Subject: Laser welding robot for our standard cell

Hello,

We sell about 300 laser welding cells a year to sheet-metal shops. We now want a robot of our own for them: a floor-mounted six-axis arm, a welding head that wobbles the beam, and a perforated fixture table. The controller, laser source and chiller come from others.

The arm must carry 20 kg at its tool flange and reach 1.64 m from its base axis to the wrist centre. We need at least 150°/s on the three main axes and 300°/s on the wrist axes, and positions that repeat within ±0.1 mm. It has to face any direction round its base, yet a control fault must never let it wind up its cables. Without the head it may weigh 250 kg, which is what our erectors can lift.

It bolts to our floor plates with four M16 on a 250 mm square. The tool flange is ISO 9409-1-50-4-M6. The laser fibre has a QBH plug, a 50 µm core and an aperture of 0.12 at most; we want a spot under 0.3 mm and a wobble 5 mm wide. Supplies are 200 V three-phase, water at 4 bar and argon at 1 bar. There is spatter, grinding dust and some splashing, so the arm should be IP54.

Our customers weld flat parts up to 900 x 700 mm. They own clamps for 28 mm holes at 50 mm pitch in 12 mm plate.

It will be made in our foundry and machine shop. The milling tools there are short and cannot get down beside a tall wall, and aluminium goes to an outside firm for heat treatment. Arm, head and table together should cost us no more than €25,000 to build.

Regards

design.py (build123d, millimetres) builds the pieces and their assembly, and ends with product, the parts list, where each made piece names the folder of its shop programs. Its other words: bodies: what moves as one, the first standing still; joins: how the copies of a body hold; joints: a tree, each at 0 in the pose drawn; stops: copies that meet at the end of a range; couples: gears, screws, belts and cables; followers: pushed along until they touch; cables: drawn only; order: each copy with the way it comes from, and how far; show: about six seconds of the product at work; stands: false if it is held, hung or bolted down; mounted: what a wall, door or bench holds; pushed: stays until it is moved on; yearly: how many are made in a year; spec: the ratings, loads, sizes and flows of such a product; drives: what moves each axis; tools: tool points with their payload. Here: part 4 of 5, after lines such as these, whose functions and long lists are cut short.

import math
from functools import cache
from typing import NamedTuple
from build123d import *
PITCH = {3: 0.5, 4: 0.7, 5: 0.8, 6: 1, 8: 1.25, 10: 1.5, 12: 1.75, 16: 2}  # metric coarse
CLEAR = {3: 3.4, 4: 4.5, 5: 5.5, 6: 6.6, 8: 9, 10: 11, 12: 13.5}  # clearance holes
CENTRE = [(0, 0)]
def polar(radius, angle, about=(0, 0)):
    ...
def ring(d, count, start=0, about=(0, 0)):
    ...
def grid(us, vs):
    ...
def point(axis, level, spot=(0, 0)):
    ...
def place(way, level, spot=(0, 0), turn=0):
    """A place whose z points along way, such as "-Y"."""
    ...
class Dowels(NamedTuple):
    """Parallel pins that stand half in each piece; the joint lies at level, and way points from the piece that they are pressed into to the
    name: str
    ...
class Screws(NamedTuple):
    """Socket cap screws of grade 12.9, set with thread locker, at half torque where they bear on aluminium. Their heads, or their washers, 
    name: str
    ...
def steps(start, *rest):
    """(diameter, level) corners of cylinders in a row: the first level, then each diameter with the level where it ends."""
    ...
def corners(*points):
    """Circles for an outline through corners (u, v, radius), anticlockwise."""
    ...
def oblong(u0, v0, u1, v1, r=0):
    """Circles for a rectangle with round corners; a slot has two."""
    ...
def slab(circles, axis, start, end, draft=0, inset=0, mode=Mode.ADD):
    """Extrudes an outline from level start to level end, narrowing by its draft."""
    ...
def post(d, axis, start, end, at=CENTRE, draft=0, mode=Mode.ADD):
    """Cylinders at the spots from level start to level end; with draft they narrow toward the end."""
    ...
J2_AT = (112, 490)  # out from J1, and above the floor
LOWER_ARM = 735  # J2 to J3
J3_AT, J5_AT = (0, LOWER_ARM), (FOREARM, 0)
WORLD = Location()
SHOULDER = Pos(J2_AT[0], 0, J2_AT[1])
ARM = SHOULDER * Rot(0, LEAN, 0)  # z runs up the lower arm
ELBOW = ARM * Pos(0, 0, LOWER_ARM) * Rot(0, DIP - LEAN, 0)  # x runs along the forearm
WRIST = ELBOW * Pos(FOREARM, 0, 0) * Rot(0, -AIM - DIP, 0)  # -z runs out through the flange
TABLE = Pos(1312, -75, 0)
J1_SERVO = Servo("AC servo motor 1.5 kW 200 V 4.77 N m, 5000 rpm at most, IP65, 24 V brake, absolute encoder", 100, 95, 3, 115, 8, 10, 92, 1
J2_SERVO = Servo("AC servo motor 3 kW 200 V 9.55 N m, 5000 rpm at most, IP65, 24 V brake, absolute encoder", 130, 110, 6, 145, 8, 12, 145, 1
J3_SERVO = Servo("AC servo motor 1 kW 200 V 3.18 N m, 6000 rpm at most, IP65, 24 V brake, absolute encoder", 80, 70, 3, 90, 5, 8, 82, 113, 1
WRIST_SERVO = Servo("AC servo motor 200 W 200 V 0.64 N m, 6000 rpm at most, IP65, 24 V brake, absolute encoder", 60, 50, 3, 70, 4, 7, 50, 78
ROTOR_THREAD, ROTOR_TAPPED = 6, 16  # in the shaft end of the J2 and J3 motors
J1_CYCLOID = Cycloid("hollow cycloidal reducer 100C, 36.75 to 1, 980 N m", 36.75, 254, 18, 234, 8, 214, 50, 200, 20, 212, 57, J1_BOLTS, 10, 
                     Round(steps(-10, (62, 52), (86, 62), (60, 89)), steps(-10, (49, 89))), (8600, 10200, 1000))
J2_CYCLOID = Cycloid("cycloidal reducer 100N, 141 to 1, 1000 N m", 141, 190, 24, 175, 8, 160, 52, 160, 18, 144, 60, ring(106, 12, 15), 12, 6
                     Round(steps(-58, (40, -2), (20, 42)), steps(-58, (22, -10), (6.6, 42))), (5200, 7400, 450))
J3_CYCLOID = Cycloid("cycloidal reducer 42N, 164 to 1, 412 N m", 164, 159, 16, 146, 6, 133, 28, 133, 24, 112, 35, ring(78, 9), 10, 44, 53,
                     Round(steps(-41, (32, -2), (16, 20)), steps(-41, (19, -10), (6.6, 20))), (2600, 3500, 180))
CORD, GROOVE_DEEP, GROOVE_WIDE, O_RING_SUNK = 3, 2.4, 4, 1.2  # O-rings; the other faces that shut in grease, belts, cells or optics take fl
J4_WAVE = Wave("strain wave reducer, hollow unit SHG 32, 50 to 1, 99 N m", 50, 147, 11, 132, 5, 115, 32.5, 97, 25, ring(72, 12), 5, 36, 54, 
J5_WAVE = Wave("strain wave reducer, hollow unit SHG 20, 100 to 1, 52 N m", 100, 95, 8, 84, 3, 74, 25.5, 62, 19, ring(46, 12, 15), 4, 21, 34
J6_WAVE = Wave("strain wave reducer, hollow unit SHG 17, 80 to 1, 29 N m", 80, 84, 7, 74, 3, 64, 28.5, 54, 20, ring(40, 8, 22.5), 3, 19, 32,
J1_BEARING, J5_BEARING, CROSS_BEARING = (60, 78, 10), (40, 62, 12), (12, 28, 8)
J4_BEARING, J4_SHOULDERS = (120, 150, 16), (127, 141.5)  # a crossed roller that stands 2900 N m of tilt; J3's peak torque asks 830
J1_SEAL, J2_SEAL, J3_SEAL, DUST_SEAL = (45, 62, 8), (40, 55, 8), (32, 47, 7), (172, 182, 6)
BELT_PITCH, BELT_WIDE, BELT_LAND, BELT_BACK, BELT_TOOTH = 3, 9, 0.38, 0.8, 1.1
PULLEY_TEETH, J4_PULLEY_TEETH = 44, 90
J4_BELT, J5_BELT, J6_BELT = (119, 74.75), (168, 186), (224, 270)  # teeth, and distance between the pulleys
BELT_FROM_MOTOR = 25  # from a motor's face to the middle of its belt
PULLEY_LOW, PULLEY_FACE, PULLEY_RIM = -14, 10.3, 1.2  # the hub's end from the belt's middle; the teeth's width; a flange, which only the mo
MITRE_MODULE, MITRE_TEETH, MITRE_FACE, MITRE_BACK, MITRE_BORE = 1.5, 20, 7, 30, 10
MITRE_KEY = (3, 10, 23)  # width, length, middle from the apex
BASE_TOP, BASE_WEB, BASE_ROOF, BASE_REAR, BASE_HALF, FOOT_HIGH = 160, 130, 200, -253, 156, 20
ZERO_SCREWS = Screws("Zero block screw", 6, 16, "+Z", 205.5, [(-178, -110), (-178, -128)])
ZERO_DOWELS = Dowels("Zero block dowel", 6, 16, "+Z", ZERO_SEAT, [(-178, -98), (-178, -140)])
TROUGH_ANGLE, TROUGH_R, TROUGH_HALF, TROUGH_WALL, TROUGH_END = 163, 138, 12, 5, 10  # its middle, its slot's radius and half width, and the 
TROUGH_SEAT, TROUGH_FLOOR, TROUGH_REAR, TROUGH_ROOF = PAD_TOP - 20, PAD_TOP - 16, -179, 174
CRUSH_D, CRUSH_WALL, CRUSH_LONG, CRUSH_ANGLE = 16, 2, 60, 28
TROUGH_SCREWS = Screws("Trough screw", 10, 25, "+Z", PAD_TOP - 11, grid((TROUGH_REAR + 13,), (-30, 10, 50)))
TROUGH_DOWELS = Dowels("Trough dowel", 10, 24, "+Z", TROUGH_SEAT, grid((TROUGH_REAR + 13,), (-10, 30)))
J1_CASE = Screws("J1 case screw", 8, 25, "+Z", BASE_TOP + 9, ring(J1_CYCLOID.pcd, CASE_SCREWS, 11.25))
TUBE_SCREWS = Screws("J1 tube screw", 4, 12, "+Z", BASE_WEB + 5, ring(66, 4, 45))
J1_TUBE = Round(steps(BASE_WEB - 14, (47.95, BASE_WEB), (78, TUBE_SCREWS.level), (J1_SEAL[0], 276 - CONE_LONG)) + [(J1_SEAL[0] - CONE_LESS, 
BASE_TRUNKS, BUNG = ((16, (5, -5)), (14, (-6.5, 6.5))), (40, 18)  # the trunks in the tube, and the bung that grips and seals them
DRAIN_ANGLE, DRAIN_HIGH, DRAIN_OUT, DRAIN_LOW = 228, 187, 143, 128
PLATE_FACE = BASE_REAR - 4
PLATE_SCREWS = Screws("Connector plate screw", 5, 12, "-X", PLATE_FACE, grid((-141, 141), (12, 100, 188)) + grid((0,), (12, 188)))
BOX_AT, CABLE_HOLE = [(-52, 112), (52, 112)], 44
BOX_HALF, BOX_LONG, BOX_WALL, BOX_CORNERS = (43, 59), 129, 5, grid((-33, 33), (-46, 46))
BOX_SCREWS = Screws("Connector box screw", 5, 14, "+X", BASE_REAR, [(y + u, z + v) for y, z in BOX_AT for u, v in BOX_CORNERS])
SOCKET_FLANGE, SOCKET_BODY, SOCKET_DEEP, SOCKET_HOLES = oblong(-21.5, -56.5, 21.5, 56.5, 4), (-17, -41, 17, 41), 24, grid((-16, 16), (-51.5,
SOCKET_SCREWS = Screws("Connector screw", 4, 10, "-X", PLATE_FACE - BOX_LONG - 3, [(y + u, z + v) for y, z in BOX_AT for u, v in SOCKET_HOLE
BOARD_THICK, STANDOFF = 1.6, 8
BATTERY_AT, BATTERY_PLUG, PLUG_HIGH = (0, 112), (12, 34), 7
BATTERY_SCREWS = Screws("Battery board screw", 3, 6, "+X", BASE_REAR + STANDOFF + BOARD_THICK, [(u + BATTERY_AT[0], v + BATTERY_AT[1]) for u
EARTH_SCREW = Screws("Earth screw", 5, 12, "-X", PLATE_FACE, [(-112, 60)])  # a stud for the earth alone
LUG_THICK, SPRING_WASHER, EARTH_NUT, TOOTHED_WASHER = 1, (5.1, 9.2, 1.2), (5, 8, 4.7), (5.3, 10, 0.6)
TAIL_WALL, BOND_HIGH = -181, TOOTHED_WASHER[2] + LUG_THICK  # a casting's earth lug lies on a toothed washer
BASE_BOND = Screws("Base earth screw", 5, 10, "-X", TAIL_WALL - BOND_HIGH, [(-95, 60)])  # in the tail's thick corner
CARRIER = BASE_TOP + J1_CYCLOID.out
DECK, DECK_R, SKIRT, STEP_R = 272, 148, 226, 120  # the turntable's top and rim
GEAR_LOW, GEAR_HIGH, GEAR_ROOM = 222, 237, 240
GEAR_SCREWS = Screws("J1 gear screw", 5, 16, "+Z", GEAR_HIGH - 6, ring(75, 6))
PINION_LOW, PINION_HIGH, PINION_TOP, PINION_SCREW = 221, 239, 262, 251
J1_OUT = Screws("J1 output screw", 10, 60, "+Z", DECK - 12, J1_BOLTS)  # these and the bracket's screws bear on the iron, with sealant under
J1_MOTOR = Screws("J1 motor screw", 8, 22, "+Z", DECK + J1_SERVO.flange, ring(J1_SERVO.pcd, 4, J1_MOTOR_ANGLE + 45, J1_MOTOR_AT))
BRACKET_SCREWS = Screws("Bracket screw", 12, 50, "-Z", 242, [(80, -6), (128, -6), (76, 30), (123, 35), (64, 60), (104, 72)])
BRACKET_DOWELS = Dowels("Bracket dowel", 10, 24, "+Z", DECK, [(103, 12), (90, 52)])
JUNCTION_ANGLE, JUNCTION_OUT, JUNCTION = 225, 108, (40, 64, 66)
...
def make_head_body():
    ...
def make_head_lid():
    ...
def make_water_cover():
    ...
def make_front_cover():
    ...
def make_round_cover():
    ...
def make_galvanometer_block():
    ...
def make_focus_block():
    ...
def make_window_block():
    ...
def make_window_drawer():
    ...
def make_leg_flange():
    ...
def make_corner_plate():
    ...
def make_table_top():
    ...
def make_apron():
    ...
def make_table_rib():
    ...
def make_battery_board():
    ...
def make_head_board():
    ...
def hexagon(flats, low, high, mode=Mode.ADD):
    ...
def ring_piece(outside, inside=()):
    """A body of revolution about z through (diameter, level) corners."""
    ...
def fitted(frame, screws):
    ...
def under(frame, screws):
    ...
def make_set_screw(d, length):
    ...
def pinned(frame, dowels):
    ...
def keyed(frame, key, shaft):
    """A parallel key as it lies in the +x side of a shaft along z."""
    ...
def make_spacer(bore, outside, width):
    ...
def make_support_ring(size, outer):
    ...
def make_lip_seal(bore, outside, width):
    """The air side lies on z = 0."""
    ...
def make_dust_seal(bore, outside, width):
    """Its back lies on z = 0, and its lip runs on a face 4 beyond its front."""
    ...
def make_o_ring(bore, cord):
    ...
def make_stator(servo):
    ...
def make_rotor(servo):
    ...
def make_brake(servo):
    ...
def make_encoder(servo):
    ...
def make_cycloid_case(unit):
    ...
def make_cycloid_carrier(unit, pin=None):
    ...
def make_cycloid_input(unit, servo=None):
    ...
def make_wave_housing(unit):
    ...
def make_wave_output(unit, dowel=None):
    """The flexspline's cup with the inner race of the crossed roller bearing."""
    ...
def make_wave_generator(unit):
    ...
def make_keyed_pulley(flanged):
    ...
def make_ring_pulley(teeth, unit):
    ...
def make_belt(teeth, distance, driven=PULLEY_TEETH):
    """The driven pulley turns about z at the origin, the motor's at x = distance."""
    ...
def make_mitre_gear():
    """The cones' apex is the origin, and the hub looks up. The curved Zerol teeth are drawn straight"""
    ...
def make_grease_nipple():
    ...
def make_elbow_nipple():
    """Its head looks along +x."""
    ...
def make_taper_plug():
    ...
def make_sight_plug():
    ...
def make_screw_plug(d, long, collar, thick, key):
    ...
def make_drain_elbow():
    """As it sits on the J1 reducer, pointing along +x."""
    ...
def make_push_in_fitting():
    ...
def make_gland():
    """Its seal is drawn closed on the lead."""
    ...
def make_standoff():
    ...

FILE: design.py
def make_ring_lug(hole):
    """A ring terminal, or a thermistor potted in one; its barrel lies along +x."""
    with BuildPart() as lug:
        slab([(0, 0, hole), (10, 0, 2)], "Z", 0, LUG_THICK)
        slab(oblong(8, -2, 18, 2), "Z", 0, 4)
        post(hole + 0.3, "Z", 0, LUG_THICK, mode=Mode.SUBTRACT)
    return lug.part


def make_grommet():
    thick = BASE_REAR - PLATE_FACE
    return ring_piece(steps(-2, (CABLE_HOLE + 6, 0), (CABLE_HOLE, thick), (CABLE_HOLE + 6, thick + 2)), steps(-2, (CABLE_HOLE - 6, thick + 2)))


def make_slot_grommet():
    """Its flange lies on z = 0; the trunks cross its membrane at 45 degrees."""
    with BuildPart() as grommet:
        slab(oblong(*SLOT, SLOT[3]), "Z", -ARM_WALL, 0)
        slab(oblong(*SLOT, SLOT[3]), "Z", 0, 1.5, inset=-1.5)
        slab(oblong(*SLOT, SLOT[3]), "Z", -ARM_WALL, -3, inset=1.2, mode=Mode.SUBTRACT)
        slab(oblong(*SLOT, SLOT[3]), "Z", 0, 1.5, inset=1.2, mode=Mode.SUBTRACT)
        for d, v in zip(ARM_TRUNKS, SLOT_WAYS):
            slab(oblong(-d, v - d / 2, d, v + d / 2, d / 2), "Z", -3, 0, mode=Mode.SUBTRACT)
    return grommet.part


def make_bung():
    with BuildPart() as bung:
        post(BUNG[0], "Z", 0, BUNG[1])
        for d, at in BASE_TRUNKS:
            post(d, "Z", 0, BUNG[1], [at], mode=Mode.SUBTRACT)
    return bung.part


def make_cable_clamp():
    """Its two halves as one, about the level of its screw."""
    (x, y), foot = TRUNK_AT, ARM_IN - ARM_WALL
    with BuildPart() as clamp:
        slab(oblong(x - 10, CLAMP_SCREWS.level, x + 32, foot, 2), "Z", -8, 8)
        for k, d in enumerate(ARM_TRUNKS):
            post(d, "Z", -8, 8, [(x, y + k * TRUNK_GAP)], mode=Mode.SUBTRACT)
        post(CLEAR[CLAMP_SCREWS.d], "Y", CLAMP_SCREWS.level, foot, [(CLAMP_SCREWS.at[0][0], 0)], mode=Mode.SUBTRACT)
    return clamp.part


def make_connector():
    """It looks along +z, with its keyed insert behind the flange."""
    with BuildPart() as connector:
        slab(SOCKET_FLANGE, "Z", 0, 3)
        slab(oblong(*SOCKET_BODY, 5), "Z", -SOCKET_DEEP, 0)
        slab(oblong(-14, -38, 14, 38, 3), "Z", -12, 3, mode=Mode.SUBTRACT)
        post(2.5, "Z", -12, -2, grid((-7, 0, 7), range(-27, 28, 9)))
        slab(oblong(11, -2, 15, 2), "Z", -12, 2)
        post(CLEAR[4], "Z", 0, 3, SOCKET_HOLES, mode=Mode.SUBTRACT)
    return connector.part


def make_turret_junction():
    """A frame of keyed plug modules on a foot; +x points away from J1."""
    deep, wide, high = JUNCTION
    with BuildPart() as junction:
        slab(oblong(-deep / 2, -wide / 2, deep / 2 - 6, wide / 2, 3), "Z", 0, 6)
        slab(oblong(-deep / 2 + 4, -wide / 2, -2, wide / 2, 2), "Z", 6, high)
        for y in (-20, 0, 20):
            slab(oblong(y - 9, 14, y + 9, high - 3, 2), "X", -deep / 2, 1)
        post(CLEAR[4], "Z", 0, 6, grid((6,), (-20, 20)), mode=Mode.SUBTRACT)
    return junction.part


def make_elbow_junction():
    (y0, z0, y1, z1), high = ELBOW_JUNCTION
    with BuildPart() as junction:
        slab(oblong(y0, z0, y1, z1, 4), "X", ELBOW_REAR, ELBOW_REAR + high - 6)
        for y in (-24, 0, 24):
            slab(oblong(y - 10, z0 + 3, y + 10, z1 - 3, 2), "X", ELBOW_REAR, ELBOW_REAR + high)
        post(4, "X", ELBOW_REAR, ELBOW_REAR + 9, ELBOW_JUNCTION_SCREWS.at, mode=Mode.SUBTRACT)
    return junction.part


def make_end_cap():
    with BuildPart() as cap:
        post(FRONT_HOLE, "Z", -10, 0)
        post(FRONT_HOLE - 6, "Z", -10, -3, mode=Mode.SUBTRACT)
    return cap.part


def make_lens(focal):
    radius = 0.45 * focal  # in fused silica
    crown = LENS_EDGE + radius - math.sqrt(radius ** 2 - (LENS_CLEAR / 2) ** 2)
    with BuildPart() as lens:  # plano-convex, with a ground land for its ring
        post(LENS_D, "Z", 0, LENS_EDGE)
        with BuildSketch(Plane.XZ):
            with BuildLine():
                Polyline((0, crown), (0, LENS_EDGE), (LENS_CLEAR / 2, LENS_EDGE))
                TangentArc((0, crown), (LENS_CLEAR / 2, LENS_EDGE), tangent=(1, 0))
            make_face()
        revolve(axis=Axis.Z)
    return lens.part


def make_lens_ring():
    with BuildPart() as lens_ring:
        add(ring_piece(steps(0, (LENS_D - 0.2, RING_HIGH / 2), (RING_THREAD, RING_HIGH)), steps(0, (LENS_CLEAR, RING_HIGH))))
        slab(oblong(-15, -1, 15, 1), "Z", RING_HIGH - 1, RING_HIGH, mode=Mode.SUBTRACT)
    return lens_ring.part


def make_fibre_socket():
    return ring_piece([*steps(-8, (QBH_THREAD, 0), (50, 9), (46, 12), (50, 22), (44, 26)), (44, 30), (34, 35), (34, 38), (30, 38), (30, 43)], steps(-8, (QBH_STOP, 0), (QBH_PLUG, 43)))


def make_galvanometer():
    with BuildPart() as galvanometer:
        post(GALVO_D - 0.02, "Z", -14, GALVO_REACH - 12)
        slab(oblong(-GALVO_D / 2, -20, GALVO_D / 2, 20, 8), "Z", 0, 3)
        slab(oblong(-4, 6, 4, 14, 1), "X", 0, 15)
        post(CLEAR[3], "Z", 0, 3, GALVO_EARS, mode=Mode.SUBTRACT)
        add(ring_piece(steps(-10.05, (8.1, 12.05), (4.1, GALVO_REACH - 12))), mode=Mode.SUBTRACT)
    return galvanometer.part


def make_galvanometer_mirror():
    with BuildPart() as mirror_shaft:
        add(ring_piece(steps(-10, (8, 12), (4, GALVO_REACH - 9))))
        slab(oblong(-10, 0, 10, 2), "Z", GALVO_REACH - 10, GALVO_REACH + 10)  # the coated face lies on the axis
    return mirror_shaft.part


def make_fixed_mirror():
    """It stands on z = 0 and takes the beam from -y."""
    high = BEAM - HEAD_LOW - HEAD_WALL
    with BuildPart() as mount:
        slab(oblong(-21, -13, 21, 13, 2), "Z", 0, 8)
        for side in (-1, 1):
            slab(corners((-11, 7), (13, 7), (13, high - 9), (-9, high + 13), (-11, high + 13)), "X", side * 12, side * 15)
        slab(corners((-10, high + 10), (10, high - 10), (11.5, high - 8.5), (-8.5, high + 11.5)), "X", -12, 12)
        post(22, "Z", 0, 8, mode=Mode.SUBTRACT)
        post(3, "Z", 0, 7.5, MIRROR_FEET, mode=Mode.SUBTRACT)
    return mount.part


def make_camera():
    """It stands on z = 0 and looks down; the pin on top sets its focus."""
    with BuildPart() as camera:
        slab(oblong(-18, -30, 18, 30, 8), "Z", 0, 4)
        post(36, "Z", 4, 14)
        slab(oblong(-30, -19, 18, 19, 3), "Z", 14, 58)
        slab(oblong(18, -20, 30, 20, 2), "Z", 8, 63)
        post(38, "X", -46, -30, [(0, 34)])
        slab(oblong(-27, -16, 18, 16, 2), "Z", 58, 62)
        post(10, "Z", 62, 81, [(8, 0)])
        post(5.5, "Y", -19, -20.5, grid((-16, 8), (24, 48)))
        post(11, "Z", 0, 14, [CAMERA_SOCKET])
        post(8, "Z", 0, 2, [CAMERA_SOCKET], mode=Mode.SUBTRACT)
        post(10, "Z", 0, 6, mode=Mode.SUBTRACT)
        post(CLEAR[4], "Z", 0, 4, ring(50, 2, 90), mode=Mode.SUBTRACT)
    return camera.part


def make_head_socket():
    with BuildPart() as socket:
        slab(oblong(-10, -24, 10, 24, 2), "Z", 0, 2)
        slab(oblong(-7.5, -15.5, 7.5, 15.5, 3.5), "Z", -12, 5)
        slab(oblong(-5, -13, 5, 13, 1), "Z", -3, 5, mode=Mode.SUBTRACT)
        post(CLEAR[3], "Z", 0, 2, PLUG_EARS, mode=Mode.SUBTRACT)
    return socket.part


def make_knob():
    return ring_piece([*steps(-KNOBS.length, (KNOBS.d, 0), (8, 6)), (12, 6), (12, 13), (11, 14)])


def make_levelling_foot():
    return ring_piece([(FOOT_D, 0), (FOOT_D, 8), (FOOT_D - 8, 11), (40, 15), (32, 15), (32, 24), (FOOT_THREAD, 24), (FOOT_THREAD, 90)])


def make_nut(d, flats, high):
    with BuildPart() as nut:
        hexagon(flats, 0, high)
        post(d, "Z", 0, high, mode=Mode.SUBTRACT)
    return nut.part


if __name__ == "__main__":
    box, connector, standoff, nipple, side_cover, motor_plate = make_connector_box(), make_connector(), make_standoff(), make_grease_nipple(), make_side_cover(), make_motor_plate()
    drain_plug, fitting, lens, window, lens_ring = make_screw_plug(8, 8, 12, 3, 4), make_push_in_fitting(), make_lens(COLLIMATING), ring_piece(steps(0, (LENS_D, WINDOW_THICK))), make_lens_ring()
    stator, rotor, brake, encoder = make_stator(WRIST_SERVO), make_rotor(WRIST_SERVO), make_brake(WRIST_SERVO), make_encoder(WRIST_SERVO)
    pulley, mitre_gear, earth_lug, window_seal = make_keyed_pulley(True), make_mitre_gear(), make_ring_lug(EARTH_SCREW.d), make_o_ring(*WINDOW_SEAL)
    apron, rib, corner_plate = make_apron(), make_table_rib(), make_corner_plate()
    assembly = Compound(children=[
        WORLD * make_base(),  # Base-1
        WORLD * make_connector_plate(),  # Connector plate-1
        *fitted(WORLD, PLATE_SCREWS),  # Connector plate screw
        *[place("+X", PLATE_FACE, spot) * make_grommet() for spot in BOX_AT],  # Grommet
        *[Pos(PLATE_FACE, *spot) * box for spot in BOX_AT],  # Connector box
        *fitted(WORLD, BOX_SCREWS),  # Connector box screw
        place("-X", PLATE_FACE - BOX_LONG, BOX_AT[0]) * connector,  # Power connector-1
        place("-X", PLATE_FACE - BOX_LONG, BOX_AT[1]) * connector,  # Signal connector-1
        *fitted(WORLD, SOCKET_SCREWS),  # Connector screw
        *[place("+X", BASE_REAR, spot) * standoff for spot in BATTERY_SCREWS.at],  # Battery board standoff
        place("+X", BASE_REAR + STANDOFF, BATTERY_AT) * make_battery_board(),  # Battery board-1
        *fitted(WORLD, BATTERY_SCREWS),  # Battery board screw
        *[spot * make_spacer(*TOOTHED_WASHER) for spot in BONDS],  # Toothed washer
        *[spot * Pos(0, 0, TOOTHED_WASHER[2]) * earth_lug for spot in BONDS],  # Earth terminal
        *fitted(WORLD, EARTH_SCREW),  # Earth screw
        *fitted(WORLD, BASE_BOND),  # Base earth screw
        place("+X", BASE_REAR + BOND_HIGH, EARTH_SCREW.at[0]) * make_spacer(*SPRING_WASHER),  # Earth lock washer-1
        place("+X", BASE_REAR + BOND_HIGH + SPRING_WASHER[2], EARTH_SCREW.at[0]) * make_nut(*EARTH_NUT),  # Earth nut-1
        WORLD * make_zero_block(),  # Zero block-1
        *pinned(WORLD, ZERO_DOWELS),  # Zero block dowel
        *fitted(WORLD, ZERO_SCREWS),  # Zero block screw
        WORLD * make_j1_stop_trough(),  # J1 stop trough-1
        *pinned(WORLD, TROUGH_DOWELS),  # Trough dowel
        *fitted(WORLD, TROUGH_SCREWS),  # Trough screw
        *[Rot(0, 0, TROUGH_ANGLE + side * CRUSH_ANGLE) * place("+Y", -CRUSH_LONG / 2, (TROUGH_R, TROUGH_FLOOR + CRUSH_D / 2)) * make_crush_tube() for side in (-1, 1)],  # Crush tube
        Rot(0, 0, TROUGH_ANGLE) * make_j1_stop_slider(),  # J1 stop slider-1
        WORLD * make_j1_cable_tube(),  # J1 cable tube-1
        *fitted(WORLD, TUBE_SCREWS),  # J1 tube screw
        Pos(0, 0, J1_TUBE.outside[0][1]) * make_bung(),  # Cable bung-1
        J1_UNIT * make_cycloid_case(J1_CYCLOID),  # J1 reducer case-1
        J1_UNIT * make_cycloid_carrier(J1_CYCLOID),  # J1 reducer carrier-1
        J1_UNIT * J1_GEAR * make_cycloid_input(J1_CYCLOID),  # J1 reducer input-1
        *fitted(WORLD, J1_CASE),  # J1 case screw
        Rot(0, 0, DRAIN_ANGLE) * make_drain_elbow(),  # J1 drain elbow-1
        Pos(0, 0, CARRIER - O_RING_SUNK) * make_o_ring(J1_CYCLOID.seal, CORD),  # J1 O-ring-1
        J1_GEAR * make_j1_gear(),  # J1 gear-1
        *fitted(J1_GEAR, GEAR_SCREWS),  # J1 gear screw
        Pos(0, 0, GEAR_HIGH) * make_spacer(*J1_SPACER),  # J1 bearing spacer-1
        Pos(0, 0, GEAR_ROOM) * make_support_ring(J1_BEARING, False),  # J1 bearing inner ring-1
        Pos(0, 0, GEAR_ROOM) * make_support_ring(J1_BEARING, True),  # J1 bearing outer ring-1
        place("-Z", J1_SEAL_AT) * make_lip_seal(*J1_SEAL),  # J1 seal-1

        WORLD * make_turntable(),  # Turntable-1
        *fitted(WORLD, J1_OUT),  # J1 output screw
        Pos(*DOG_AT) * make_j1_stop_dog(),  # J1 stop dog-1
        *fitted(WORLD, DOG_SCREW),  # J1 stop dog screw
        Pos(*J1_NIPPLE, DECK) * nipple,  # Grease nipple-1
        J1_STATOR * make_stator(J1_SERVO),  # J1 stator-1
        J1_ROTOR * make_rotor(J1_SERVO),  # J1 rotor-1
        J1_STATOR * make_brake(J1_SERVO),  # J1 brake-1
        J1_STATOR * make_encoder(J1_SERVO),  # J1 encoder-1
        keyed(J1_ROTOR, J1_SERVO.key, J1_SERVO.shaft),  # Motor key-1
        J1_PINION * make_j1_pinion(),  # J1 pinion-1
        J1_PINION * place("+Y", J1_SERVO.shaft / 2 + 6, (0, PINION_SCREW)) * make_set_screw(5, 6),  # Pinion set screw-1
        *fitted(WORLD, J1_MOTOR),  # J1 motor screw
        TURRET_JUNCTION * make_turret_junction(),  # Turret junction-1
        *fitted(WORLD, JUNCTION_SCREWS),  # Turret junction screw
        WORLD * make_cable_cover(),  # Cable cover-1
        *fitted(WORLD, HOOD_SCREWS),  # Cable cover screw
        *under(WORLD, HOOD_SCREWS),  # Cable cover screw washer
        WORLD * make_shoulder_bracket(),  # Shoulder bracket-1
        *pinned(WORLD, BRACKET_DOWELS),  # Bracket dowel
        *fitted(WORLD, BRACKET_SCREWS),  # Bracket screw
        SHOULDER * J2_UNIT * make_cycloid_case(J2_CYCLOID),  # J2 reducer case-1
        ARM * J2_UNIT * make_cycloid_carrier(J2_CYCLOID, J2_PIN),  # J2 reducer carrier-1
        SHOULDER * J2_UNIT * Rot(0, 0, 180) * make_cycloid_input(J2_CYCLOID, J2_SERVO),  # J2 reducer input-1
        SHOULDER * make_shoulder_guard(),  # Shoulder guard-1
        *fitted(WORLD, J2_CASE),  # J2 case screw
        ARM * place("-Y", J2_FACE + O_RING_SUNK) * make_o_ring(J2_CYCLOID.seal, CORD),  # J2 O-ring-1
        place("-Y", J2_SEAL_AT, J2_AT) * make_lip_seal(*J2_SEAL),  # J2 seal-1
        J2_STATOR * make_stator(J2_SERVO),  # J2 stator-1
        J2_STATOR * make_rotor(J2_SERVO),  # J2 rotor-1
        J2_STATOR * make_brake(J2_SERVO),  # J2 brake-1
        J2_STATOR * make_encoder(J2_SERVO),  # J2 encoder-1
        keyed(J2_STATOR, J2_SERVO.key, J2_SERVO.shaft),  # Motor key-2

        *fitted(WORLD, J2_MOTOR),  # J2 motor screw
        *fitted(WORLD, J2_DRAW),  # J2 draw bolt
        place("+Y", J2_MOTOR_FACE, J2_DRAIN) * drain_plug,  # Drain plug-1
        place("-Y", CHEEK_FACE, J2_NIPPLE) * make_elbow_nipple(),  # Angled grease nipple-1

        ARM * make_lower_arm(),  # Lower arm-1
        *pinned(ARM, J2_DOWEL),  # J2 dowel
        *pinned(ARM, J3_DOWEL),  # J3 dowel
        ARM * make_j2_clamp_ring(),  # J2 clamp ring-1
        ARM * make_j3_clamp_ring(),  # J3 clamp ring-1
        *fitted(ARM, J2_OUT),  # J2 output screw
        *fitted(ARM, J3_OUT),  # J3 output screw
        ARM * place("-Y", J3_NIPPLE, J3_AT) * nipple,  # Grease nipple-2
        *[ARM * place("+Y", ARM_IN, spot, 180 * k) * make_slot_grommet() for k, spot in enumerate(SLOTS_AT)],  # Slot grommet
        *fitted(ARM, ARM_BOND),  # Arm earth screw
        *[ARM * place("+Y", ARM_IN - STOP_SUNK, spot) * make_spacer(*STOP_SLEEVE) for spot in STOP_SCREWS.at],  # Stop sleeve
        *[ARM * place("+Y", ARM_IN + 1.5, spot) * make_spacer(*STOP_BUSH) for spot in STOP_SCREWS.at],  # Stop bush
        *fitted(ARM, STOP_SCREWS),  # Stop screw
        *[spot * make_cable_clamp() for spot in (*(ARM * Pos(0, 0, z) for _, z in CLAMP_SCREWS.at), GUARD_CLAMP)],  # Cable clamp
        *fitted(SHOULDER, GUARD_CLAMP_SCREW),  # Guard clamp screw
        *fitted(ARM, CLAMP_SCREWS),  # Cable clamp screw
        ARM * make_arm_cover(),  # Arm cover-1
        *fitted(ARM, ARM_COVER_SCREWS),  # Arm cover screw
        ARM * Pos(0, ARM_SKIN, LOWER_ARM) * make_elbow_cap(),  # Elbow cap-1
        *fitted(ARM, CAP_SCREWS),  # Elbow cap screw

        ELBOW * make_elbow_housing(),  # Elbow housing-1
        ELBOW * J3_UNIT * make_cycloid_case(J3_CYCLOID),  # J3 reducer case-1
        ARM * Pos(0, 0, LOWER_ARM) * J3_UNIT * make_cycloid_carrier(J3_CYCLOID, J3_PIN),  # J3 reducer carrier-1
        ELBOW * J3_UNIT * Rot(0, 0, 180) * make_cycloid_input(J3_CYCLOID, J3_SERVO),  # J3 reducer input-1
        *fitted(ELBOW, J3_CASE),  # J3 case screw
        ARM * place("-Y", J3_FACE + O_RING_SUNK, J3_AT) * make_o_ring(J3_CYCLOID.seal, CORD),  # J3 O-ring-1
        ELBOW * place("-Y", J3_SEAL_AT) * make_lip_seal(*J3_SEAL),  # J3 seal-1
        J3_STATOR * make_stator(J3_SERVO),  # J3 stator-1
        J3_STATOR * make_rotor(J3_SERVO),  # J3 rotor-1
        J3_STATOR * make_brake(J3_SERVO),  # J3 brake-1
        J3_STATOR * make_encoder(J3_SERVO),  # J3 encoder-1
        keyed(J3_STATOR, J3_SERVO.key, J3_SERVO.shaft),  # Motor key-3
        *fitted(ELBOW, J3_MOTOR),  # J3 motor screw
        *fitted(ELBOW, J3_DRAW),  # J3 draw bolt
        ELBOW * place("-Z", DRAIN_PAD + 1.5, (J3_DRAIN[0], DRAIN_WAY)) * make_taper_plug(),  # J3 drain plug-1
        ELBOW * place("-Y", GUARD_FACE + DUST_SEAL[2]) * make_dust_seal(*DUST_SEAL),  # J3 dust seal-1
        ELBOW * make_elbow_motor_cover(),  # Elbow motor cover-1
        *fitted(ELBOW, DOME_SCREWS),  # Elbow cover screw
        ELBOW * make_elbow_plate(),  # Elbow plate-1
        *fitted(ELBOW, REAR_SCREWS),  # Elbow plate screw
        ELBOW * make_elbow_junction(),  # Elbow junction-1
        *fitted(ELBOW, ELBOW_JUNCTION_SCREWS),  # Elbow junction screw

        *[spot * stator for spot in WRIST_STATORS],  # Wrist stator
        *[spot * rotor for spot in WRIST_STATORS],  # Wrist rotor
        *[spot * brake for spot in WRIST_STATORS],  # Wrist brake
        *[spot * encoder for spot in WRIST_STATORS],  # Wrist encoder
        *[spot * pulley for spot in PULLEYS[:3]],  # Keyed pulley
        PULLEYS[3] * make_keyed_pulley(False),  # Cross shaft pulley-1
        *[keyed(spot * Pos(0, 0, -BELT_FROM_MOTOR), WRIST_SERVO.key, WRIST_SERVO.shaft) for spot in PULLEYS],  # Pulley key
        *[spot * place("+Y", WRIST_SERVO.shaft / 2 + 8) * make_set_screw(4, 8) for spot in PULLEYS],  # Pulley set screw
        ELBOW * make_j4_motor_bracket(),  # J4 motor bracket-1
        *fitted(ELBOW, MOUNT_SCREWS),  # J4 bracket screw
        *under(ELBOW, MOUNT_SCREWS),  # J4 bracket screw washer
        *fitted(ELBOW, J4_MOTOR),  # J4 motor screw
        ELBOW * place("-X", J4_BELT_AT, turn=-90) * make_belt(*J4_BELT, J4_PULLEY_TEETH),  # J4 belt-1
        ELBOW * place("-X", J4_BELT_AT) * make_ring_pulley(J4_PULLEY_TEETH, J4_WAVE),  # J4 ring pulley-1
        *fitted(ELBOW, J4_PULLEY_SCREWS),  # J4 pulley screw
        J4_UNIT * make_wave_housing(J4_WAVE),  # J4 reducer housing-1
        J4_UNIT * make_wave_output(J4_WAVE),  # J4 flexspline-1
        J4_UNIT * make_wave_generator(J4_WAVE),  # J4 wave generator-1
        *fitted(ELBOW, J4_CASE),  # J4 case screw
        ELBOW * make_j4_bearing_spacer(),  # J4 bearing spacer-1
        ELBOW * place("+X", J4_BEARING_AT) * make_support_ring(J4_BEARING, False),  # J4 bearing inner ring-1
        ELBOW * place("+X", J4_BEARING_AT) * make_support_ring(J4_BEARING, True),  # J4 bearing outer ring-1
        ELBOW * make_j4_clamp_ring(),  # J4 clamp ring-1
        *fitted(ELBOW, J4_RING_SCREWS),  # J4 clamp screw

        ELBOW * make_j4_hub(),  # J4 hub-1
        ELBOW * make_j4_flange(),  # J4 flange-1
        ELBOW * make_j4_cable_liner(),  # J4 cable liner-1
        *fitted(ELBOW, HUB_OUT),  # J4 output screw
        ELBOW * make_nose_ring(),  # Nose ring-1
        *fitted(ELBOW, HUB_SCREWS),  # J4 hub screw
        *[ELBOW * place("-X", NOSE_END, spot) * ring_piece(steps(0, SINK_CAP)) for spot in HUB_SCREWS.at],  # Screw cap
        *fitted(ELBOW, NOSE_SCREWS),  # Nose ring screw
        *pinned(ELBOW, NOSE_DOWEL),  # Nose ring dowel
        ELBOW * make_forearm(),  # Forearm-1
        ELBOW * place("+X", BOX_FRONT - 1) * make_end_cap(),  # Forearm end cap-1
        ELBOW * make_fork_cheek(),  # Fork cheek-1
        *pinned(ELBOW, CHEEK_DOWELS),  # Cheek dowel
        *fitted(ELBOW, CHEEK_SCREWS),  # Cheek screw
        ELBOW * place("+Y", SIDE, J5_ZERO_AT) * drain_plug,  # Zeroing plug-1
        ELBOW * place("-Y", -WRIST_MOTOR_FACE, J5_MOTOR_AT) * motor_plate,  # Motor plate-1
        ELBOW * place("+Y", WRIST_MOTOR_FACE, J6_MOTOR_AT) * motor_plate,  # Motor plate-2
        *fitted(ELBOW, J5_MOTOR),  # J5 motor screw
        *fitted(ELBOW, J6_MOTOR),  # J6 motor screw
        *fitted(ELBOW, J5_PLATE),  # J5 plate screw
        *fitted(ELBOW, J6_PLATE),  # J6 plate screw
        *under(ELBOW, J5_PLATE),  # J5 plate screw washer
        *under(ELBOW, J6_PLATE),  # J6 plate screw washer
        FORK * place("-Y", -BELT_AT, turn=180) * make_belt(*J5_BELT),  # J5 belt-1
        FORK * place("+Y", BELT_AT, turn=180) * make_belt(*J6_BELT),  # J6 belt-1
        FORK * place("-Y", -BELT_AT) * make_ring_pulley(PULLEY_TEETH, J5_WAVE),  # J5 ring pulley-1
        *fitted(FORK, J5_PULLEY_SCREWS),  # J5 pulley screw
        FORK * J5_UNIT * make_wave_housing(J5_WAVE),  # J5 reducer housing-1
        WRIST * J5_UNIT * make_wave_output(J5_WAVE, J5_DOWEL),  # J5 flexspline-1
        FORK * J5_UNIT * make_wave_generator(J5_WAVE),  # J5 wave generator-1
        *fitted(ELBOW, J5_CASE),  # J5 case screw
        FORK * place("+Y", J5_BEARING_AT) * make_support_ring(J5_BEARING, False),  # J5 bearing inner ring-1
        FORK * place("+Y", J5_BEARING_AT) * make_support_ring(J5_BEARING, True),  # J5 bearing outer ring-1
        ELBOW * Pos(SIDE_MIDDLE, -SIDE, 0) * Rot(180, 0, 0) * side_cover,  # Side cover-1
        ELBOW * Pos(SIDE_MIDDLE, SIDE, 0) * side_cover,  # Side cover-2
        *fitted(ELBOW, NEAR_SCREWS),  # Near cover screw
        *fitted(ELBOW, FAR_SCREWS),  # Far cover screw
        ELBOW * make_hatch(),  # Hatch-1
        *fitted(ELBOW, HATCH_SCREWS),  # Hatch screw

        WRIST * make_wrist_housing(),  # Wrist housing-1
        *pinned(WRIST, J5_DOWEL),  # J5 dowel
        WRIST * make_j5_clamp_ring(),  # J5 clamp ring-1
        *fitted(WRIST, J5_OUT),  # J5 output screw
        WRIST * place("-X", GREASE_SEAT, WRIST_NIPPLE) * nipple,  # Grease nipple-3
        WRIST * place("-X", GREASE_SEAT, WRIST_DRAIN) * drain_plug,  # Drain plug-2
        WRIST * make_bearing_cartridge(),  # Bearing cartridge-1
        *fitted(WRIST, CARTRIDGE_SCREWS),  # Cartridge screw
        FORK * make_cross_shaft(),  # Cross shaft-1
        *[FORK * place("+Y", level) * make_support_ring(CROSS_BEARING, False) for level in CROSS_BEARINGS_AT],  # Cross bearing inner ring
        *[FORK * place("+Y", level) * make_support_ring(CROSS_BEARING, True) for level in CROSS_BEARINGS_AT],  # Cross bearing outer ring
        FORK * place("+Y", MITRE_BACK) * make_spacer(CROSS_BEARING[0] + 0.1, 16, 1),  # Mitre shim-1
        FORK * place("+Y", BELT_AT + PULLEY_LOW - 3) * make_spacer(CROSS_BEARING[0] + 0.1, 16, 3),  # Pulley spacer-1
        *[spot * mitre_gear for spot in MITRES],  # Mitre gear
        *[keyed(spot, MITRE_KEY, MITRE_BORE) for spot in MITRES],  # Mitre key
        *[spot * place("+Y", MITRE_BORE / 2 + 5.99, (0, MITRE_KEY[2])) * make_set_screw(4, 6) for spot in MITRES],  # Mitre set screw
        J6_SHAFT * make_j6_stub_shaft(),  # J6 stub shaft-1
        *fitted(J6_SHAFT, STUB_SCREWS),  # J6 stub screw
        WRIST * J6_UNIT * Rot(0, 0, 15) * make_wave_housing(J6_WAVE),  # J6 reducer housing-1
        WRIST * J6_UNIT * make_wave_output(J6_WAVE),  # J6 flexspline-1
        J6_SHAFT * J6_UNIT * make_wave_generator(J6_WAVE),  # J6 wave generator-1
        *fitted(WRIST, J6_CASE),  # J6 case screw
        WRIST * make_tool_flange(),  # Tool flange-1
        *fitted(WRIST, J6_OUT),  # J6 output screw

        *pinned(WRIST, TOOL_DOWEL),  # Tool dowel
        WRIST * make_adapter_block(),  # Adapter block-1
        *fitted(WRIST, TOOL_SCREWS),  # Adapter screw
        WRIST * make_head_plate(),  # Head plate-1
        *fitted(WRIST, HANGER_SCREWS),  # Head plate screw
        *pinned(WRIST, HANGER_DOWELS),  # Head plate dowel
        *pinned(WRIST, HEAD_DOWELS),  # Head dowel
        WRIST * make_gusset(),  # Gusset-1
        *fitted(WRIST, GUSSET_SCREWS),  # Gusset screw
        *fitted(WRIST, GUSSET_TIE),  # Gusset tie screw
        WRIST * make_head_body(),  # Head body-1
        *fitted(WRIST, HEAD_SCREWS),  # Head screw
        WRIST * make_head_lid(),  # Head lid-1
        *fitted(WRIST, LID_SCREWS),  # Head lid screw
        *[WRIST * place("-Y", HEAD_FAR, spot) * standoff for spot in HEAD_BOARD_SCREWS.at],  # Head board standoff
        WRIST * place("-Y", HEAD_FAR - STANDOFF, HEAD_BOARD_AT) * make_head_board(),  # Head board-1
        *fitted(WRIST, HEAD_BOARD_SCREWS),  # Head board screw
        WRIST * place("+X", HEAD_FRONT, PLUG_AT) * make_head_socket(),  # Head socket-1
        *fitted(WRIST, PLUG_SCREWS),  # Head socket screw
        WRIST * make_front_cover(),  # Front cover-1
        *fitted(WRIST, FRONT_SCREWS),  # Front cover screw
        WRIST * make_round_cover(),  # Round cover-1
        *fitted(WRIST, ROUND_SCREWS),  # Round cover screw
        *fitted(WRIST, EAR_SCREW),  # Round cover ear screw
        WRIST * make_water_cover(),  # Water cover-1
        *fitted(WRIST, WATER_SCREWS),  # Water cover screw
        WRIST * place("+Y", HEAD_NEAR + 0.75, WATER_AT) * make_o_ring(*WATER_SEAL),  # Water O-ring-1
        *[WRIST * Pos(*spot, HEAD_TOP) * fitting for spot in WATER_PORTS],  # Water fitting
        WRIST * Pos(*INTERLOCK_AT, HEAD_TOP) * make_gland(),  # Interlock gland-1
        WRIST * place("-Y", HEAD_NEAR, SIGHT_AT) * make_sight_plug(),  # Sight plug-1
        *[spot * make_galvanometer() for spot in GALVOS],  # Galvanometer
        *[spot * Rot(0, 0, 135) * make_galvanometer_mirror() for spot in GALVOS],  # Galvanometer mirror
        *fitted(WRIST, GALVO_1_SCREWS),  # First galvanometer screw
        *fitted(WRIST, GALVO_2_SCREWS),  # Second galvanometer screw
        WRIST * make_galvanometer_block(),  # Galvanometer block-1
        *fitted(WRIST, BLOCK_SCREWS),  # Galvanometer block screw
        WRIST * place("+Z", GALVO_BLOCK.end, PROBE_SCREW.at[0], 90) * make_ring_lug(PROBE_SCREW.d),  # Temperature probe-1
        *fitted(WRIST, PROBE_SCREW),  # Probe screw
        NOZZLE * Pos(0, 0, HEAD_LOW + HEAD_WALL) * make_fixed_mirror(),  # Fixed mirror-1
        *fitted(WRIST, MIRROR_SCREWS),  # Mirror screw
        NOZZLE * Pos(0, 0, HEAD_TOP) * make_camera(),  # Camera-1
        *fitted(WRIST, CAMERA_SCREWS),  # Camera screw
        FIBRE * make_aperture(),  # Aperture-1
        FIBRE * make_collimator_barrel(),  # Collimator barrel-1
        *fitted(WRIST, COLLIMATOR_SCREWS),  # Collimator screw
        FIBRE * Pos(0, 0, COLLIMATOR_TOP) * make_fibre_socket(),  # Fibre socket-1
        FIBRE * place("-Y", SOCKET_LOCK.start, SOCKET_LOCK.at[0]) * make_set_screw(4, 8),  # Socket set screw-1
        FIBRE * place("-Z", COLLIMATOR_SEAT) * lens,  # Collimating lens-1
        FIBRE * place("-Z", COLLIMATOR_SEAT - LENS_EDGE) * make_spacer(LENS_CLEAR, LENS_D, LENS_SPACER),  # Lens spacer-1
        FIBRE * place("-Z", COLLIMATOR_SEAT - LENS_EDGE - LENS_SPACER) * lens,  # Collimating lens-2
        FIBRE * place("-Z", COLLIMATOR_RING) * lens_ring,  # Lens ring-1
        WRIST * make_focus_block(),  # Focus block-1
        *pinned(WRIST, FOCUS_DOWELS),  # Focus block dowel
        *pinned(WRIST, WINDOW_DOWELS),  # Window block dowel
        NOZZLE * Pos(0, 0, FOCUS_SEAT - LENS_SPACER) * make_spacer(LENS_CLEAR, LENS_D, LENS_SPACER),  # Lens spacer-2
        NOZZLE * Pos(0, 0, FOCUS_SEAT) * make_lens(FOCUSING),  # Focus lens-1
        NOZZLE * Pos(0, 0, FOCUS_SEAT + LENS_EDGE) * lens_ring,  # Lens ring-2
        WRIST * place("-X", FOCUS_REAR, (NOZZLE_AT[1], PURGE)) * fitting,  # Gas fitting-1
        WRIST * make_window_block(),  # Window block-1
        *fitted(WRIST, FOCUS_SCREWS),  # Focus block screw
        WRIST * make_window_drawer(),  # Window drawer-1
        *[WRIST * spot * make_knob() for spot in KNOBS.places],  # Drawer knob

        *[NOZZLE * Pos(0, 0, level) * window for level in (DRAWER_TOP - DRAWER_SEAT, WINDOW_SEAT)],  # Protective window
        *[NOZZLE * Pos(0, 0, level - SQUEEZED / 2) * window_seal for level in (FOCUS_LOW, DRAWER_UNDER)],  # Window O-ring
        NOZZLE * make_nozzle_holder(),  # Nozzle holder-1
        *fitted(WRIST, HOLDER_SCREWS),  # Nozzle holder screw
        NOZZLE * place("-X", GAS_SEAT, (0, GAS)) * fitting,  # Gas fitting-2
        NOZZLE * make_nozzle_tube(),  # Nozzle tube-1
        NOZZLE * make_nozzle_slide(),  # Nozzle slide-1
        NOZZLE * place("-Z", TUBE_LOW) * make_spacer(*LOCK_RING),  # Nozzle lock ring-1
        NOZZLE * make_nozzle_tip(),  # Nozzle tip-1

        TABLE * make_table_top(),  # Table top-1
        *[quarter * apron for quarter in QUARTERS],  # Apron
        *[quarter * Pos(0, RIB_AT, UNDER_TOP - RIB_DEEP / 2) * Rot(180 * (k % 2), 0, 0) * rib for k, quarter in enumerate(QUARTERS)],  # Table rib
        *[leg * corner_plate for leg in LEGS],  # Corner plate
        *[leg * make_leg_flange() for leg in LEGS],  # Leg flange
        *[leg * make_leg_tube() for leg in LEGS],  # Leg tube
        *[leg * make_leg_plug() for leg in LEGS],  # Leg plug
        *[screw for leg in LEGS for screw in fitted(leg, LEG_SCREWS)],  # Leg screw
        *[leg * make_levelling_foot() for leg in LEGS],  # Levelling foot
        *[leg * Pos(0, 0, LEG_LOW - NUT_HIGH) * make_nut(FOOT_THREAD, NUT_FLATS, NUT_HIGH) for leg in LEGS],  # Foot lock nut
    ])


# ---------------------------------------------------------------- the product
BLUE, YELLOW, SILVER = "#23418c paint", "#d9a416 paint", "#bdb9bd aluminium"
CAST_ALUMINIUM, ALUMINIUM, STEEL, C45, GEAR_STEEL = "aluminium A356", "aluminium 6061-T6", "mild steel S235", "steel C45", "case-hardening steel 16MnCr5"


def named(*things):
    """Copies by name: all of a set of screws or dowels, the first of a plain name, or those numbered in (name, 1, 2, ...)."""
    copies = []
    for thing in things:
        name, *numbers = (thing.name, *range(1, len(thing.at) + 1)) if isinstance(thing, (Screws, Dowels)) else (thing, 1) if isinstance(thing, str) else thing
        copies += [f"{name}-{number}" for number in numbers]
    return copies


def spot(frame, *xyz):
    return [round(v, 3) for v in (frame * Pos(*xyz)).position]


def heading(frame, *way):
    way = point(way[0], int(way[0][0] + "1")) if len(way) == 1 else Vector(*way)
    return [round(v, 6) for v in (frame * Pos(way)).position - frame.position]


def thread(male, d, axis, start, end, at=CENTRE, pitch=None):
    return [{"male": male, "d": d, "pitch": pitch or PITCH[d], "from": list(point(axis, start, each)), "to": list(point(axis, end, each))} for each in at]


def made(material, finish, *names):
    return {name: {"folder": name.lower().replace(" ", "_"), "material": material, "finish": finish} for name in names}


def bought(name, material, finish, grams, threads=(), **more):
    return {"bought": name, "material": material, "finish": finish, "grams": grams, **({"threads": list(threads)} if threads else {}), **more}


def servo_pieces(axis, servo):
    end = thread(False, ROTOR_THREAD, "Z", servo.shaft_long, servo.shaft_long - ROTOR_TAPPED) if servo in (J2_SERVO, J3_SERVO) else ()
    looks = (("stator", "steel", "#3c3c3c paint", ()), ("rotor", "steel", "steel", end), ("brake", "steel", "#3c3c3c paint", ()), ("encoder", "PA6", "#3c3c3c plastic", ()))
    return {f"{axis} {part}": bought(servo.name, material, finish, grams, threads) for (part, material, finish, threads), grams in zip(looks, servo.grams)}


def cycloid_pieces(axis, unit, case=(), shaft=()):
    looks = (("case", BLUE if unit is J1_CYCLOID else "steel", case), ("carrier", "steel", thread(False, unit.bolt, "Z", unit.out, unit.out - 2.2 * unit.bolt, unit.bolts)), ("input", "steel", shaft))
    return {f"{axis} reducer {part}": bought(unit.name, "steel", finish, grams, threads) for (part, finish, threads), grams in zip(looks, unit.grams)}


def wave_pieces(axis, unit):
    looks = (("reducer housing", ()), ("flexspline", thread(False, unit.bolt, "Z", unit.out, unit.out - 9, unit.bolts)), ("wave generator", thread(False, unit.input_screw, "Z", -unit.tail, 8 - unit.tail, ring(unit.input_pcd, 6))))
    return {f"{axis} {part}": bought(unit.name, "steel", "steel", grams, threads) for (part, threads), grams in zip(looks, unit.grams)}


def bearing_pieces(name, number, size, grams):
    return {f"{name} {part} ring": bought("deep groove ball bearing {}, {} x {} x {}".format(number, *size), "steel", "steel", round(share * grams)) for part, share in (("inner", 0.48), ("outer", 0.52))}


def lip_seal(size, grams):
    return bought("rotary shaft seal {} x {} x {}, type A, nbr".format(*size), "rubber NBR", "black rubber", grams)


def parallel_key(key, grams):
    return bought("feather key {0} x {0} x {1}, round ends, DIN 6885".format(*key), C45, "steel", grams)


def belt(size):
    return bought(f"timing belt HTD 3M, {BELT_WIDE} wide, endless, {size[0] * BELT_PITCH} long, {size[0]} teeth", "rubber", "black rubber", round(0.06 * size[0]), flexible=True)


DRAIN_FROM, DRAIN_TO = ((*polar(J1_CYCLOID.body / 2 - deep, DRAIN_ANGLE), DRAIN_HIGH - BASE_TOP) for deep in (0, 20))
SCREWS = {
    "base": [PLATE_SCREWS, BOX_SCREWS, SOCKET_SCREWS, BATTERY_SCREWS, EARTH_SCREW, BASE_BOND, ZERO_SCREWS, TROUGH_SCREWS, TUBE_SCREWS, J1_CASE, LEG_SCREWS],
    "J1 input": [GEAR_SCREWS],
    "turret": [J1_OUT, DOG_SCREW, J1_MOTOR, JUNCTION_SCREWS, HOOD_SCREWS, BRACKET_SCREWS, J2_CASE, GUARD_CLAMP_SCREW, J2_MOTOR],
    "J2 motor": [J2_DRAW],
    "lower arm": [J2_OUT, J3_OUT, STOP_SCREWS, CLAMP_SCREWS, ARM_BOND, ARM_COVER_SCREWS, CAP_SCREWS],
    "elbow": [J3_CASE, J3_MOTOR, DOME_SCREWS, REAR_SCREWS, ELBOW_JUNCTION_SCREWS, MOUNT_SCREWS, J4_MOTOR, J4_CASE, J4_RING_SCREWS],
    "J3 motor": [J3_DRAW],
    "J4 input": [J4_PULLEY_SCREWS],
    "forearm": [HUB_OUT, HUB_SCREWS, NOSE_SCREWS, CHEEK_SCREWS, J5_MOTOR, J6_MOTOR, J5_PLATE, J6_PLATE, J5_CASE, NEAR_SCREWS, FAR_SCREWS, HATCH_SCREWS],
    "J5 input": [J5_PULLEY_SCREWS],
    "wrist": [J5_OUT, CARTRIDGE_SCREWS, J6_CASE],
    "J6 input": [STUB_SCREWS],
    "head": [J6_OUT, TOOL_SCREWS, HANGER_SCREWS, GUSSET_SCREWS, GUSSET_TIE, HEAD_SCREWS, LID_SCREWS, HEAD_BOARD_SCREWS, PLUG_SCREWS, FRONT_SCREWS, ROUND_SCREWS, EAR_SCREW, WATER_SCREWS,
             GALVO_1_SCREWS, GALVO_2_SCREWS, BLOCK_SCREWS, PROBE_SCREW, MIRROR_SCREWS, CAMERA_SCREWS, COLLIMATOR_SCREWS, FOCUS_SCREWS, HOLDER_SCREWS]}
DOWELS = [(ZERO_DOWELS, "Base"), (TROUGH_DOWELS, "Base"), (BRACKET_DOWELS, "Turntable"), (J2_DOWEL, "J2 reducer carrier"), (J3_DOWEL, "J3 reducer carrier"), (NOSE_DOWEL, "Forearm"), (CHEEK_DOWELS, "Forearm"), (J5_DOWEL, "J5 flexspline"),
          (TOOL_DOWEL, "Tool flange"), (HANGER_DOWELS, "Head plate"), (HEAD_DOWELS, "Head plate"), (FOCUS_DOWELS, "Focus block"), (WINDOW_DOWELS, "Focus block")]  # each with the piece that grips it
SCREW_CAPS = ("Screw cap", *range(1, len(HUB_SCREWS.at) + 1))
STANDOFF_PIECE = bought("hexagon standoff M3 x 8, male and female", "brass", "nickel", 1.5, thread(True, 3, "Z", 0, -4) + thread(False, 3, "Z", STANDOFF, STANDOFF - 6))
FITTING_PIECE = bought("push-in fitting M6, 6 mm tube, straight, 10 bar", "brass", "nickel", 11, thread(True, 6, "Z", 0, -5))
STOP = "stop buffer 46 x 23, polyurethane 95 Shore A bonded on a hardened steel sleeve 28 x 16.5 x 50"
GALVO = "galvanometer servo motor 15 V 2 A with position sensor and 20 mm mirror"

PIECES = {
    **made("cast iron", BLUE, "Base"),
    **made("ductile iron", BLUE, "Turntable", "Shoulder bracket", "Shoulder guard"),
    **made(CAST_ALUMINIUM, BLUE, "Connector box", "Lower arm", "Arm cover", "Elbow cap", "Elbow housing", "Elbow motor cover", "Forearm", "Fork cheek", "Side cover", "Wrist housing"),
    **made("ABS V0", "#23418c plastic", "Cable cover"),
    **made(STEEL, BLUE, "Connector plate", "Zero block"),
    **made(ALUMINIUM, BLUE, "Elbow plate", "Nose ring", "Hatch"),
    **made(ALUMINIUM, "aluminium", "J4 motor bracket", "Bearing cartridge", "Galvanometer block"),
    **made(STEEL, "zinc steel", "Motor plate"),
    **made(GEAR_STEEL, "steel", "J1 gear", "J1 pinion"),
    **made(C45, "steel", "J1 cable tube", "J4 hub", "J4 flange", "J4 bearing spacer", "Cross shaft", "J6 stub shaft"),
    **made(C45, "blackened steel", "J2 clamp ring", "J3 clamp ring", "J5 clamp ring"),
    **made(C45, BLUE, "J1 stop trough", "J4 clamp ring"),
    **made(STEEL, "zinc steel", "Crush tube"),
    **made("alloy steel 42CrMo4", "blackened steel", "Tool flange", "J1 stop slider", "J1 stop dog"),
    **made("acetal (POM)", "white plastic", "J4 cable liner"),
    **made(ALUMINIUM, SILVER, "Adapter block", "Head plate", "Gusset", "Head body", "Head lid", "Front cover", "Round cover", "Water cover", "Collimator barrel", "Focus block", "Window block", "Window drawer", "Nozzle holder"),
    **made("stainless steel 304", "stainless steel", "Nozzle tube", "Nozzle slide"),
    **made("copper", "copper", "Aperture"),
    **made("copper", "nickel", "Nozzle tip"),
    **made("FR4", "green board", "Battery board", "Head board"),
    **made(STEEL, "blackened steel", "Table top", "Apron", "Table rib", "Corner plate"),
    **made(STEEL, YELLOW, "Leg flange", "Leg tube", "Leg plug"),
    **{screws.name: {"bought": f"ISO4762 M{screws.d}x{screws.length}"} for sets in SCREWS.values() for screws in sets},
    **{screws.name + " washer": {"bought": f"ISO7089 M{screws.d}"} for screws in (HOOD_SCREWS, MOUNT_SCREWS, J5_PLATE, J6_PLATE)},
    **{dowels.name: {"bought": f"ISO2338 {dowels.d}x{dowels.length}"} for dowels, _ in DOWELS},
    **servo_pieces("J1", J1_SERVO), **servo_pieces("J2", J2_SERVO), **servo_pieces("J3", J3_SERVO), **servo_pieces("Wrist", WRIST_SERVO),
    **cycloid_pieces("J1", J1_CYCLOID, [{"male": False, "d": 8, "pitch": 1, "from": DRAIN_FROM, "to": DRAIN_TO}], thread(False, GEAR_SCREWS.d, "Z", GEAR_LOW - BASE_TOP, GEAR_LOW - BASE_TOP - 10, GEAR_SCREWS.at)),
    **cycloid_pieces("J2", J2_CYCLOID), **cycloid_pieces("J3", J3_CYCLOID),
    **wave_pieces("J4", J4_WAVE), **wave_pieces("J5", J5_WAVE), **wave_pieces("J6", J6_WAVE),
    **bearing_pieces("J1 bearing", "6812 2RS", J1_BEARING, 105), **bearing_pieces("J5 bearing", "6908 2RS", J5_BEARING, 112),
    **{f"J4 bearing {part} ring": bought("crossed roller bearing {} x {} x {}, split outer ring, sealed, 43.2 kN".format(*J4_BEARING), "steel", "steel", grams) for part, grams in (("inner", 330), ("outer", 390))},
    **bearing_pieces("Cross bearing", "6001 2RS C3", CROSS_BEARING, 22),  # both rings are pressed, so they have the wider play; their seals keep the mitre gears' grease from the belt
    "J1 seal": lip_seal(J1_SEAL, 25), "J2 seal": lip_seal(J2_SEAL, 19), "J3 seal": lip_seal(J3_SEAL, 14), "J3 dust seal": bought("axial face seal {} x {} x {}, with dust lip, nbr".format(*DUST_SEAL), "rubber NBR", "black rubber", 26),
    **{f"J{k} O-ring": {"bought": f"ORING {unit.seal}x{CORD}"} for k, unit in enumerate((J1_CYCLOID, J2_CYCLOID, J3_CYCLOID), 1)},
    "Water O-ring": {"bought": "ORING {}x{}".format(*WATER_SEAL)}, "Window O-ring": {"bought": "ORING {}x{}".format(*WINDOW_SEAL)},
    "Motor key": parallel_key(J1_SERVO.key, 6.7), "Pulley key": parallel_key(WRIST_SERVO.key, 1.65), "Mitre key": parallel_key(MITRE_KEY, 0.66),
    "Pinion set screw": {"bought": "ISO4026 M5x6"}, "Pulley set screw": {"bought": "ISO4026 M4x8"}, "Socket set screw": {"bought": "ISO4026 M4x8"}, "Mitre set screw": {"bought": "ISO4026 M4x6"},
    "J4 belt": belt(J4_BELT), "J5 belt": belt(J5_BELT), "J6 belt": belt(J6_BELT),
    **{name: bought(f"timing pulley HTD 3M, 44 teeth, 9 mm belt, {flanges}, bore 11, keyway", "aluminium", "aluminium", grams, thread(False, 4, "Y", WRIST_SERVO.shaft / 2, 19))
       for name, flanges, grams in (("Keyed pulley", "two flanges", 50), ("Cross shaft pulley", "no flanges", 44))},
    "J4 ring pulley": bought("timing pulley HTD 3M, 90 teeth, 9 mm belt, no flanges, bore 36, six bolt holes", "aluminium", "aluminium", 105),
    "J5 ring pulley": bought("timing pulley HTD 3M, 44 teeth, 9 mm belt, no flanges, bore 21, six bolt holes", "aluminium", "aluminium", 16),
    "Mitre gear": bought("Zerol mitre gear module 1.5, 20 teeth, hardened and ground, bore 10, keyway", "steel", "blackened steel", 55, thread(False, 4, "Y", MITRE_BORE / 2, 12.5, [(0, MITRE_KEY[2])])),
    "Mitre shim": bought("shim ring 12 x 16 x 1", "steel", "steel", 0.68), "Pulley spacer": bought("spacer ring 12 x 16 x 3", "steel", "steel", 2),
    "J1 bearing spacer": bought("spacer ring 60 x 65 x 3", "steel", "steel", 11),
    "Stop sleeve": bought(STOP, "steel", "zinc steel", 158), "Stop bush": bought(STOP, "TPU", "black rubber", 29),
    "Cable clamp": bought("twin cable clamp for 13 and 8 mm, one M5 screw", "PA6", "black plastic", 23),
    "Cable bung": bought("split cable bung 40 x 18 for 16 and 14 mm", "rubber EPDM", "black rubber", 20),
    "Slot grommet": bought("split membrane grommet for a slot 52 x 26, for 13 and 8 mm", "rubber NBR", "black rubber", 6),
    "Screw cap": bought("flush cover cap for a 10 mm counterbore", "LDPE", "#23418c plastic", 0.25),
    "Forearm end cap": bought("ribbed plug for holes of 66 to 70", "rubber NBR", "black rubber", 20),  # its ribs take up the cored hole's scatter, and are drawn smooth
    "Grease nipple": bought("straight cone-head grease nipple, M6", "steel", "zinc steel", 3, thread(True, 6, "Z", 0, -5.5)),
    "Angled grease nipple": bought("cone-head grease nipple, 90 degrees, M8x1", "steel", "zinc steel", 10, thread(True, 8, "Z", 0, -5.5, pitch=1)),
    "J3 drain plug": bought("taper screw plug DIN906 M8x1, steel, hexagon socket 4", STEEL, "zinc steel", 2.5, thread(True, 8, "Z", 0, -8, pitch=1)),
    **{name: bought("screw plug M8x1 with captive seal, steel, hexagon socket 4", STEEL, "zinc steel", 5, thread(True, 8, "Z", 0, -8, pitch=1)) for name in ("Drain plug", "Zeroing plug")},
    "Sight plug": bought("screw plug M20x1.5, aluminium, for a pin spanner", "aluminium", SILVER, 15, thread(True, SIGHT_THREAD, "Z", 0, -14, pitch=1.5)),
    "J1 drain elbow": bought("grease drain elbow M8x1 with capped tail", "steel", "blackened steel", 55, thread(True, 8, "X", J1_CYCLOID.body / 2, J1_CYCLOID.body / 2 - 8, [(0, DRAIN_HIGH)], 1)),
    "Power connector": bought("bulkhead connector size 16B, pins, keyed, IP65, 72 poles of 10 A and a leading earth, 250 V", "aluminium", "grey paint", 210),
    "Signal connector": bought("modular bulkhead connector size 16B, sockets, keyed, IP65, 40 shielded signal poles, 50 V", "aluminium", "grey paint", 190),
    "Turret junction": bought("frame of keyed plug modules with cable grips, IP65, 500 V 60 A", "PA6-GF30", "black plastic", 140),
    "Elbow junction": bought("frame of keyed plug modules with cable grips, IP65, 500 V 25 A", "PA6-GF30", "black plastic", 130, thread(False, 4, "X", ELBOW_REAR, ELBOW_REAR + 9, ELBOW_JUNCTION_SCREWS.at)),
    "Grommet": bought("open grommet for a 44 hole in 4 mm plate", "rubber EPDM", "black rubber", 6),
    "Earth terminal": bought("ring terminal M5, 4 mm2", "copper", "tin", 2),
    "Toothed washer": bought("toothed lock washer M5, DIN 6797 A, 5.3 x 10 x 0.6", "steel", "zinc steel", 0.25),
    "Earth lock washer": bought("spring lock washer M5, DIN 127 B, 5.1 x 9.2 x 1.2", "steel", "zinc steel", 0.4), "Earth nut": {"bought": "ISO4032 M5"},
    "Battery board standoff": STANDOFF_PIECE, "Head board standoff": STANDOFF_PIECE, "Water fitting": FITTING_PIECE, "Gas fitting": FITTING_PIECE,
    "Interlock gland": bought("miniature brass cable gland M6 x 1 with O-ring, cable 1.5 to 3 mm, IP68", "brass", "nickel", 4, thread(True, GLAND_THREAD, "Z", 0, -6)),
    "Head socket": bought("panel socket, keyed, 20 poles, 160 V 8 A", "PA6", "#3f6b35 plastic", 15),
    "Temperature probe": bought("thermistor NTC 10k in a ring lug M3", "copper", "tin", 2),
    "Galvanometer": bought(GALVO, "steel", "blackened steel", 75), "Galvanometer mirror": bought(GALVO, "steel", "chrome", 10),
    "Fixed mirror": bought("dichroic mirror 1064 nm in a 45 degree mount", "aluminium", "black aluminium", 30, thread(False, 3, "Z", 0, 7.5, MIRROR_FEET)),
    "Camera": bought("seam camera 12 V 2 W with lens", "aluminium", SILVER, 320),
    "Fibre socket": bought("QBH fibre receiver with locking collar and interlock contact", "stainless steel 304", "stainless steel", 300, thread(True, QBH_THREAD, "Z", 0, -8, pitch=1)),
    "Collimating lens": bought(f"singlet lens 30 mm, plano-convex, f {COLLIMATING} mm, fused silica", "glass", "clear glass", 6),
    "Focus lens": bought(f"singlet lens 30 mm, plano-convex, f {FOCUSING} mm, fused silica", "glass", "clear glass", 5),
    "Protective window": bought("protective window 30 x 2, quartz", "glass", "clear glass", 3),
    "Lens spacer": bought("lens spacer ring 30 x 27 x 4", "aluminium", "black aluminium", 1.5),
    "Lens ring": bought("lens retaining ring M32x1", "aluminium", "black aluminium", 4, thread(True, RING_THREAD, "Z", RING_HIGH / 2, RING_HIGH, pitch=1)),
    "Nozzle lock ring": bought("knurled lock ring M28x1, 34 x 5", "stainless steel 304", "stainless steel", 12, thread(False, SLIDE_THREAD, "Z", 0, LOCK_RING[2], pitch=1)),
    "Drawer knob": bought("knurled thumb screw M4 x 14", "stainless steel 304", "stainless steel", 10, thread(True, KNOBS.d, "Z", 0, -KNOBS.length)),
    "Levelling foot": bought("levelling foot M24 x 66, steel base 85, 2000 kg", "steel", "zinc steel", 780, thread(True, FOOT_THREAD, "Z", 24, 90, pitch=FOOT_PITCH)),
    "Foot lock nut": bought("hexagon nut M24, ISO 4032", "steel", "zinc steel", 110, thread(False, FOOT_THREAD, "Z", 0, NUT_HIGH, pitch=FOOT_PITCH))}
PIECES["Nozzle holder"]["threads"] = thread(False, TUBE_THREAD, "Z", HOLDER_LOW, HOLDER_LOW + 11, pitch=1)

PIECES["Nozzle tube"]["threads"] = thread(True, TUBE_THREAD, "Z", HOLDER_LOW + 2, HOLDER_LOW + 9, pitch=1) + thread(False, SLIDE_THREAD, "Z", TUBE_LOW, TUBE_THREADS[0].end, pitch=1)
PIECES["Nozzle slide"]["threads"] = thread(True, SLIDE_THREAD, "Z", *SLIDE_SCREW[2:], pitch=1) + thread(False, TIP_THREAD, "Z", SLIDE_LOW, SLIDE_LOW + 11, pitch=1)
PIECES["Nozzle tip"]["threads"] = thread(True, TIP_THREAD, "Z", SLIDE_LOW + 2, SLIDE_LOW + 9, pitch=1)


def motor(axis, number=1):
    """The parts of a motor that stand still."""
    return [(f"{axis} {part}", number) for part in ("stator", "brake", "encoder")]


def pulley_set(number):
    return [("Keyed pulley", number) if number < 4 else "Cross shaft pulley", ("Pulley key", number), ("Pulley set screw", number)]


def mitre_set(number):
    return [("Mitre gear", number), ("Mitre key", number), ("Mitre set screw", number)]


BODIES = {
    "base": ["Base"],
    "J1 stop": ["J1 stop slider"],
    "J1 input": ["J1 reducer input", "J1 gear", "J1 bearing spacer", "J1 bearing inner ring"],
    "J1 motor": ["J1 rotor", "Motor key", "J1 pinion", "Pinion set screw"],
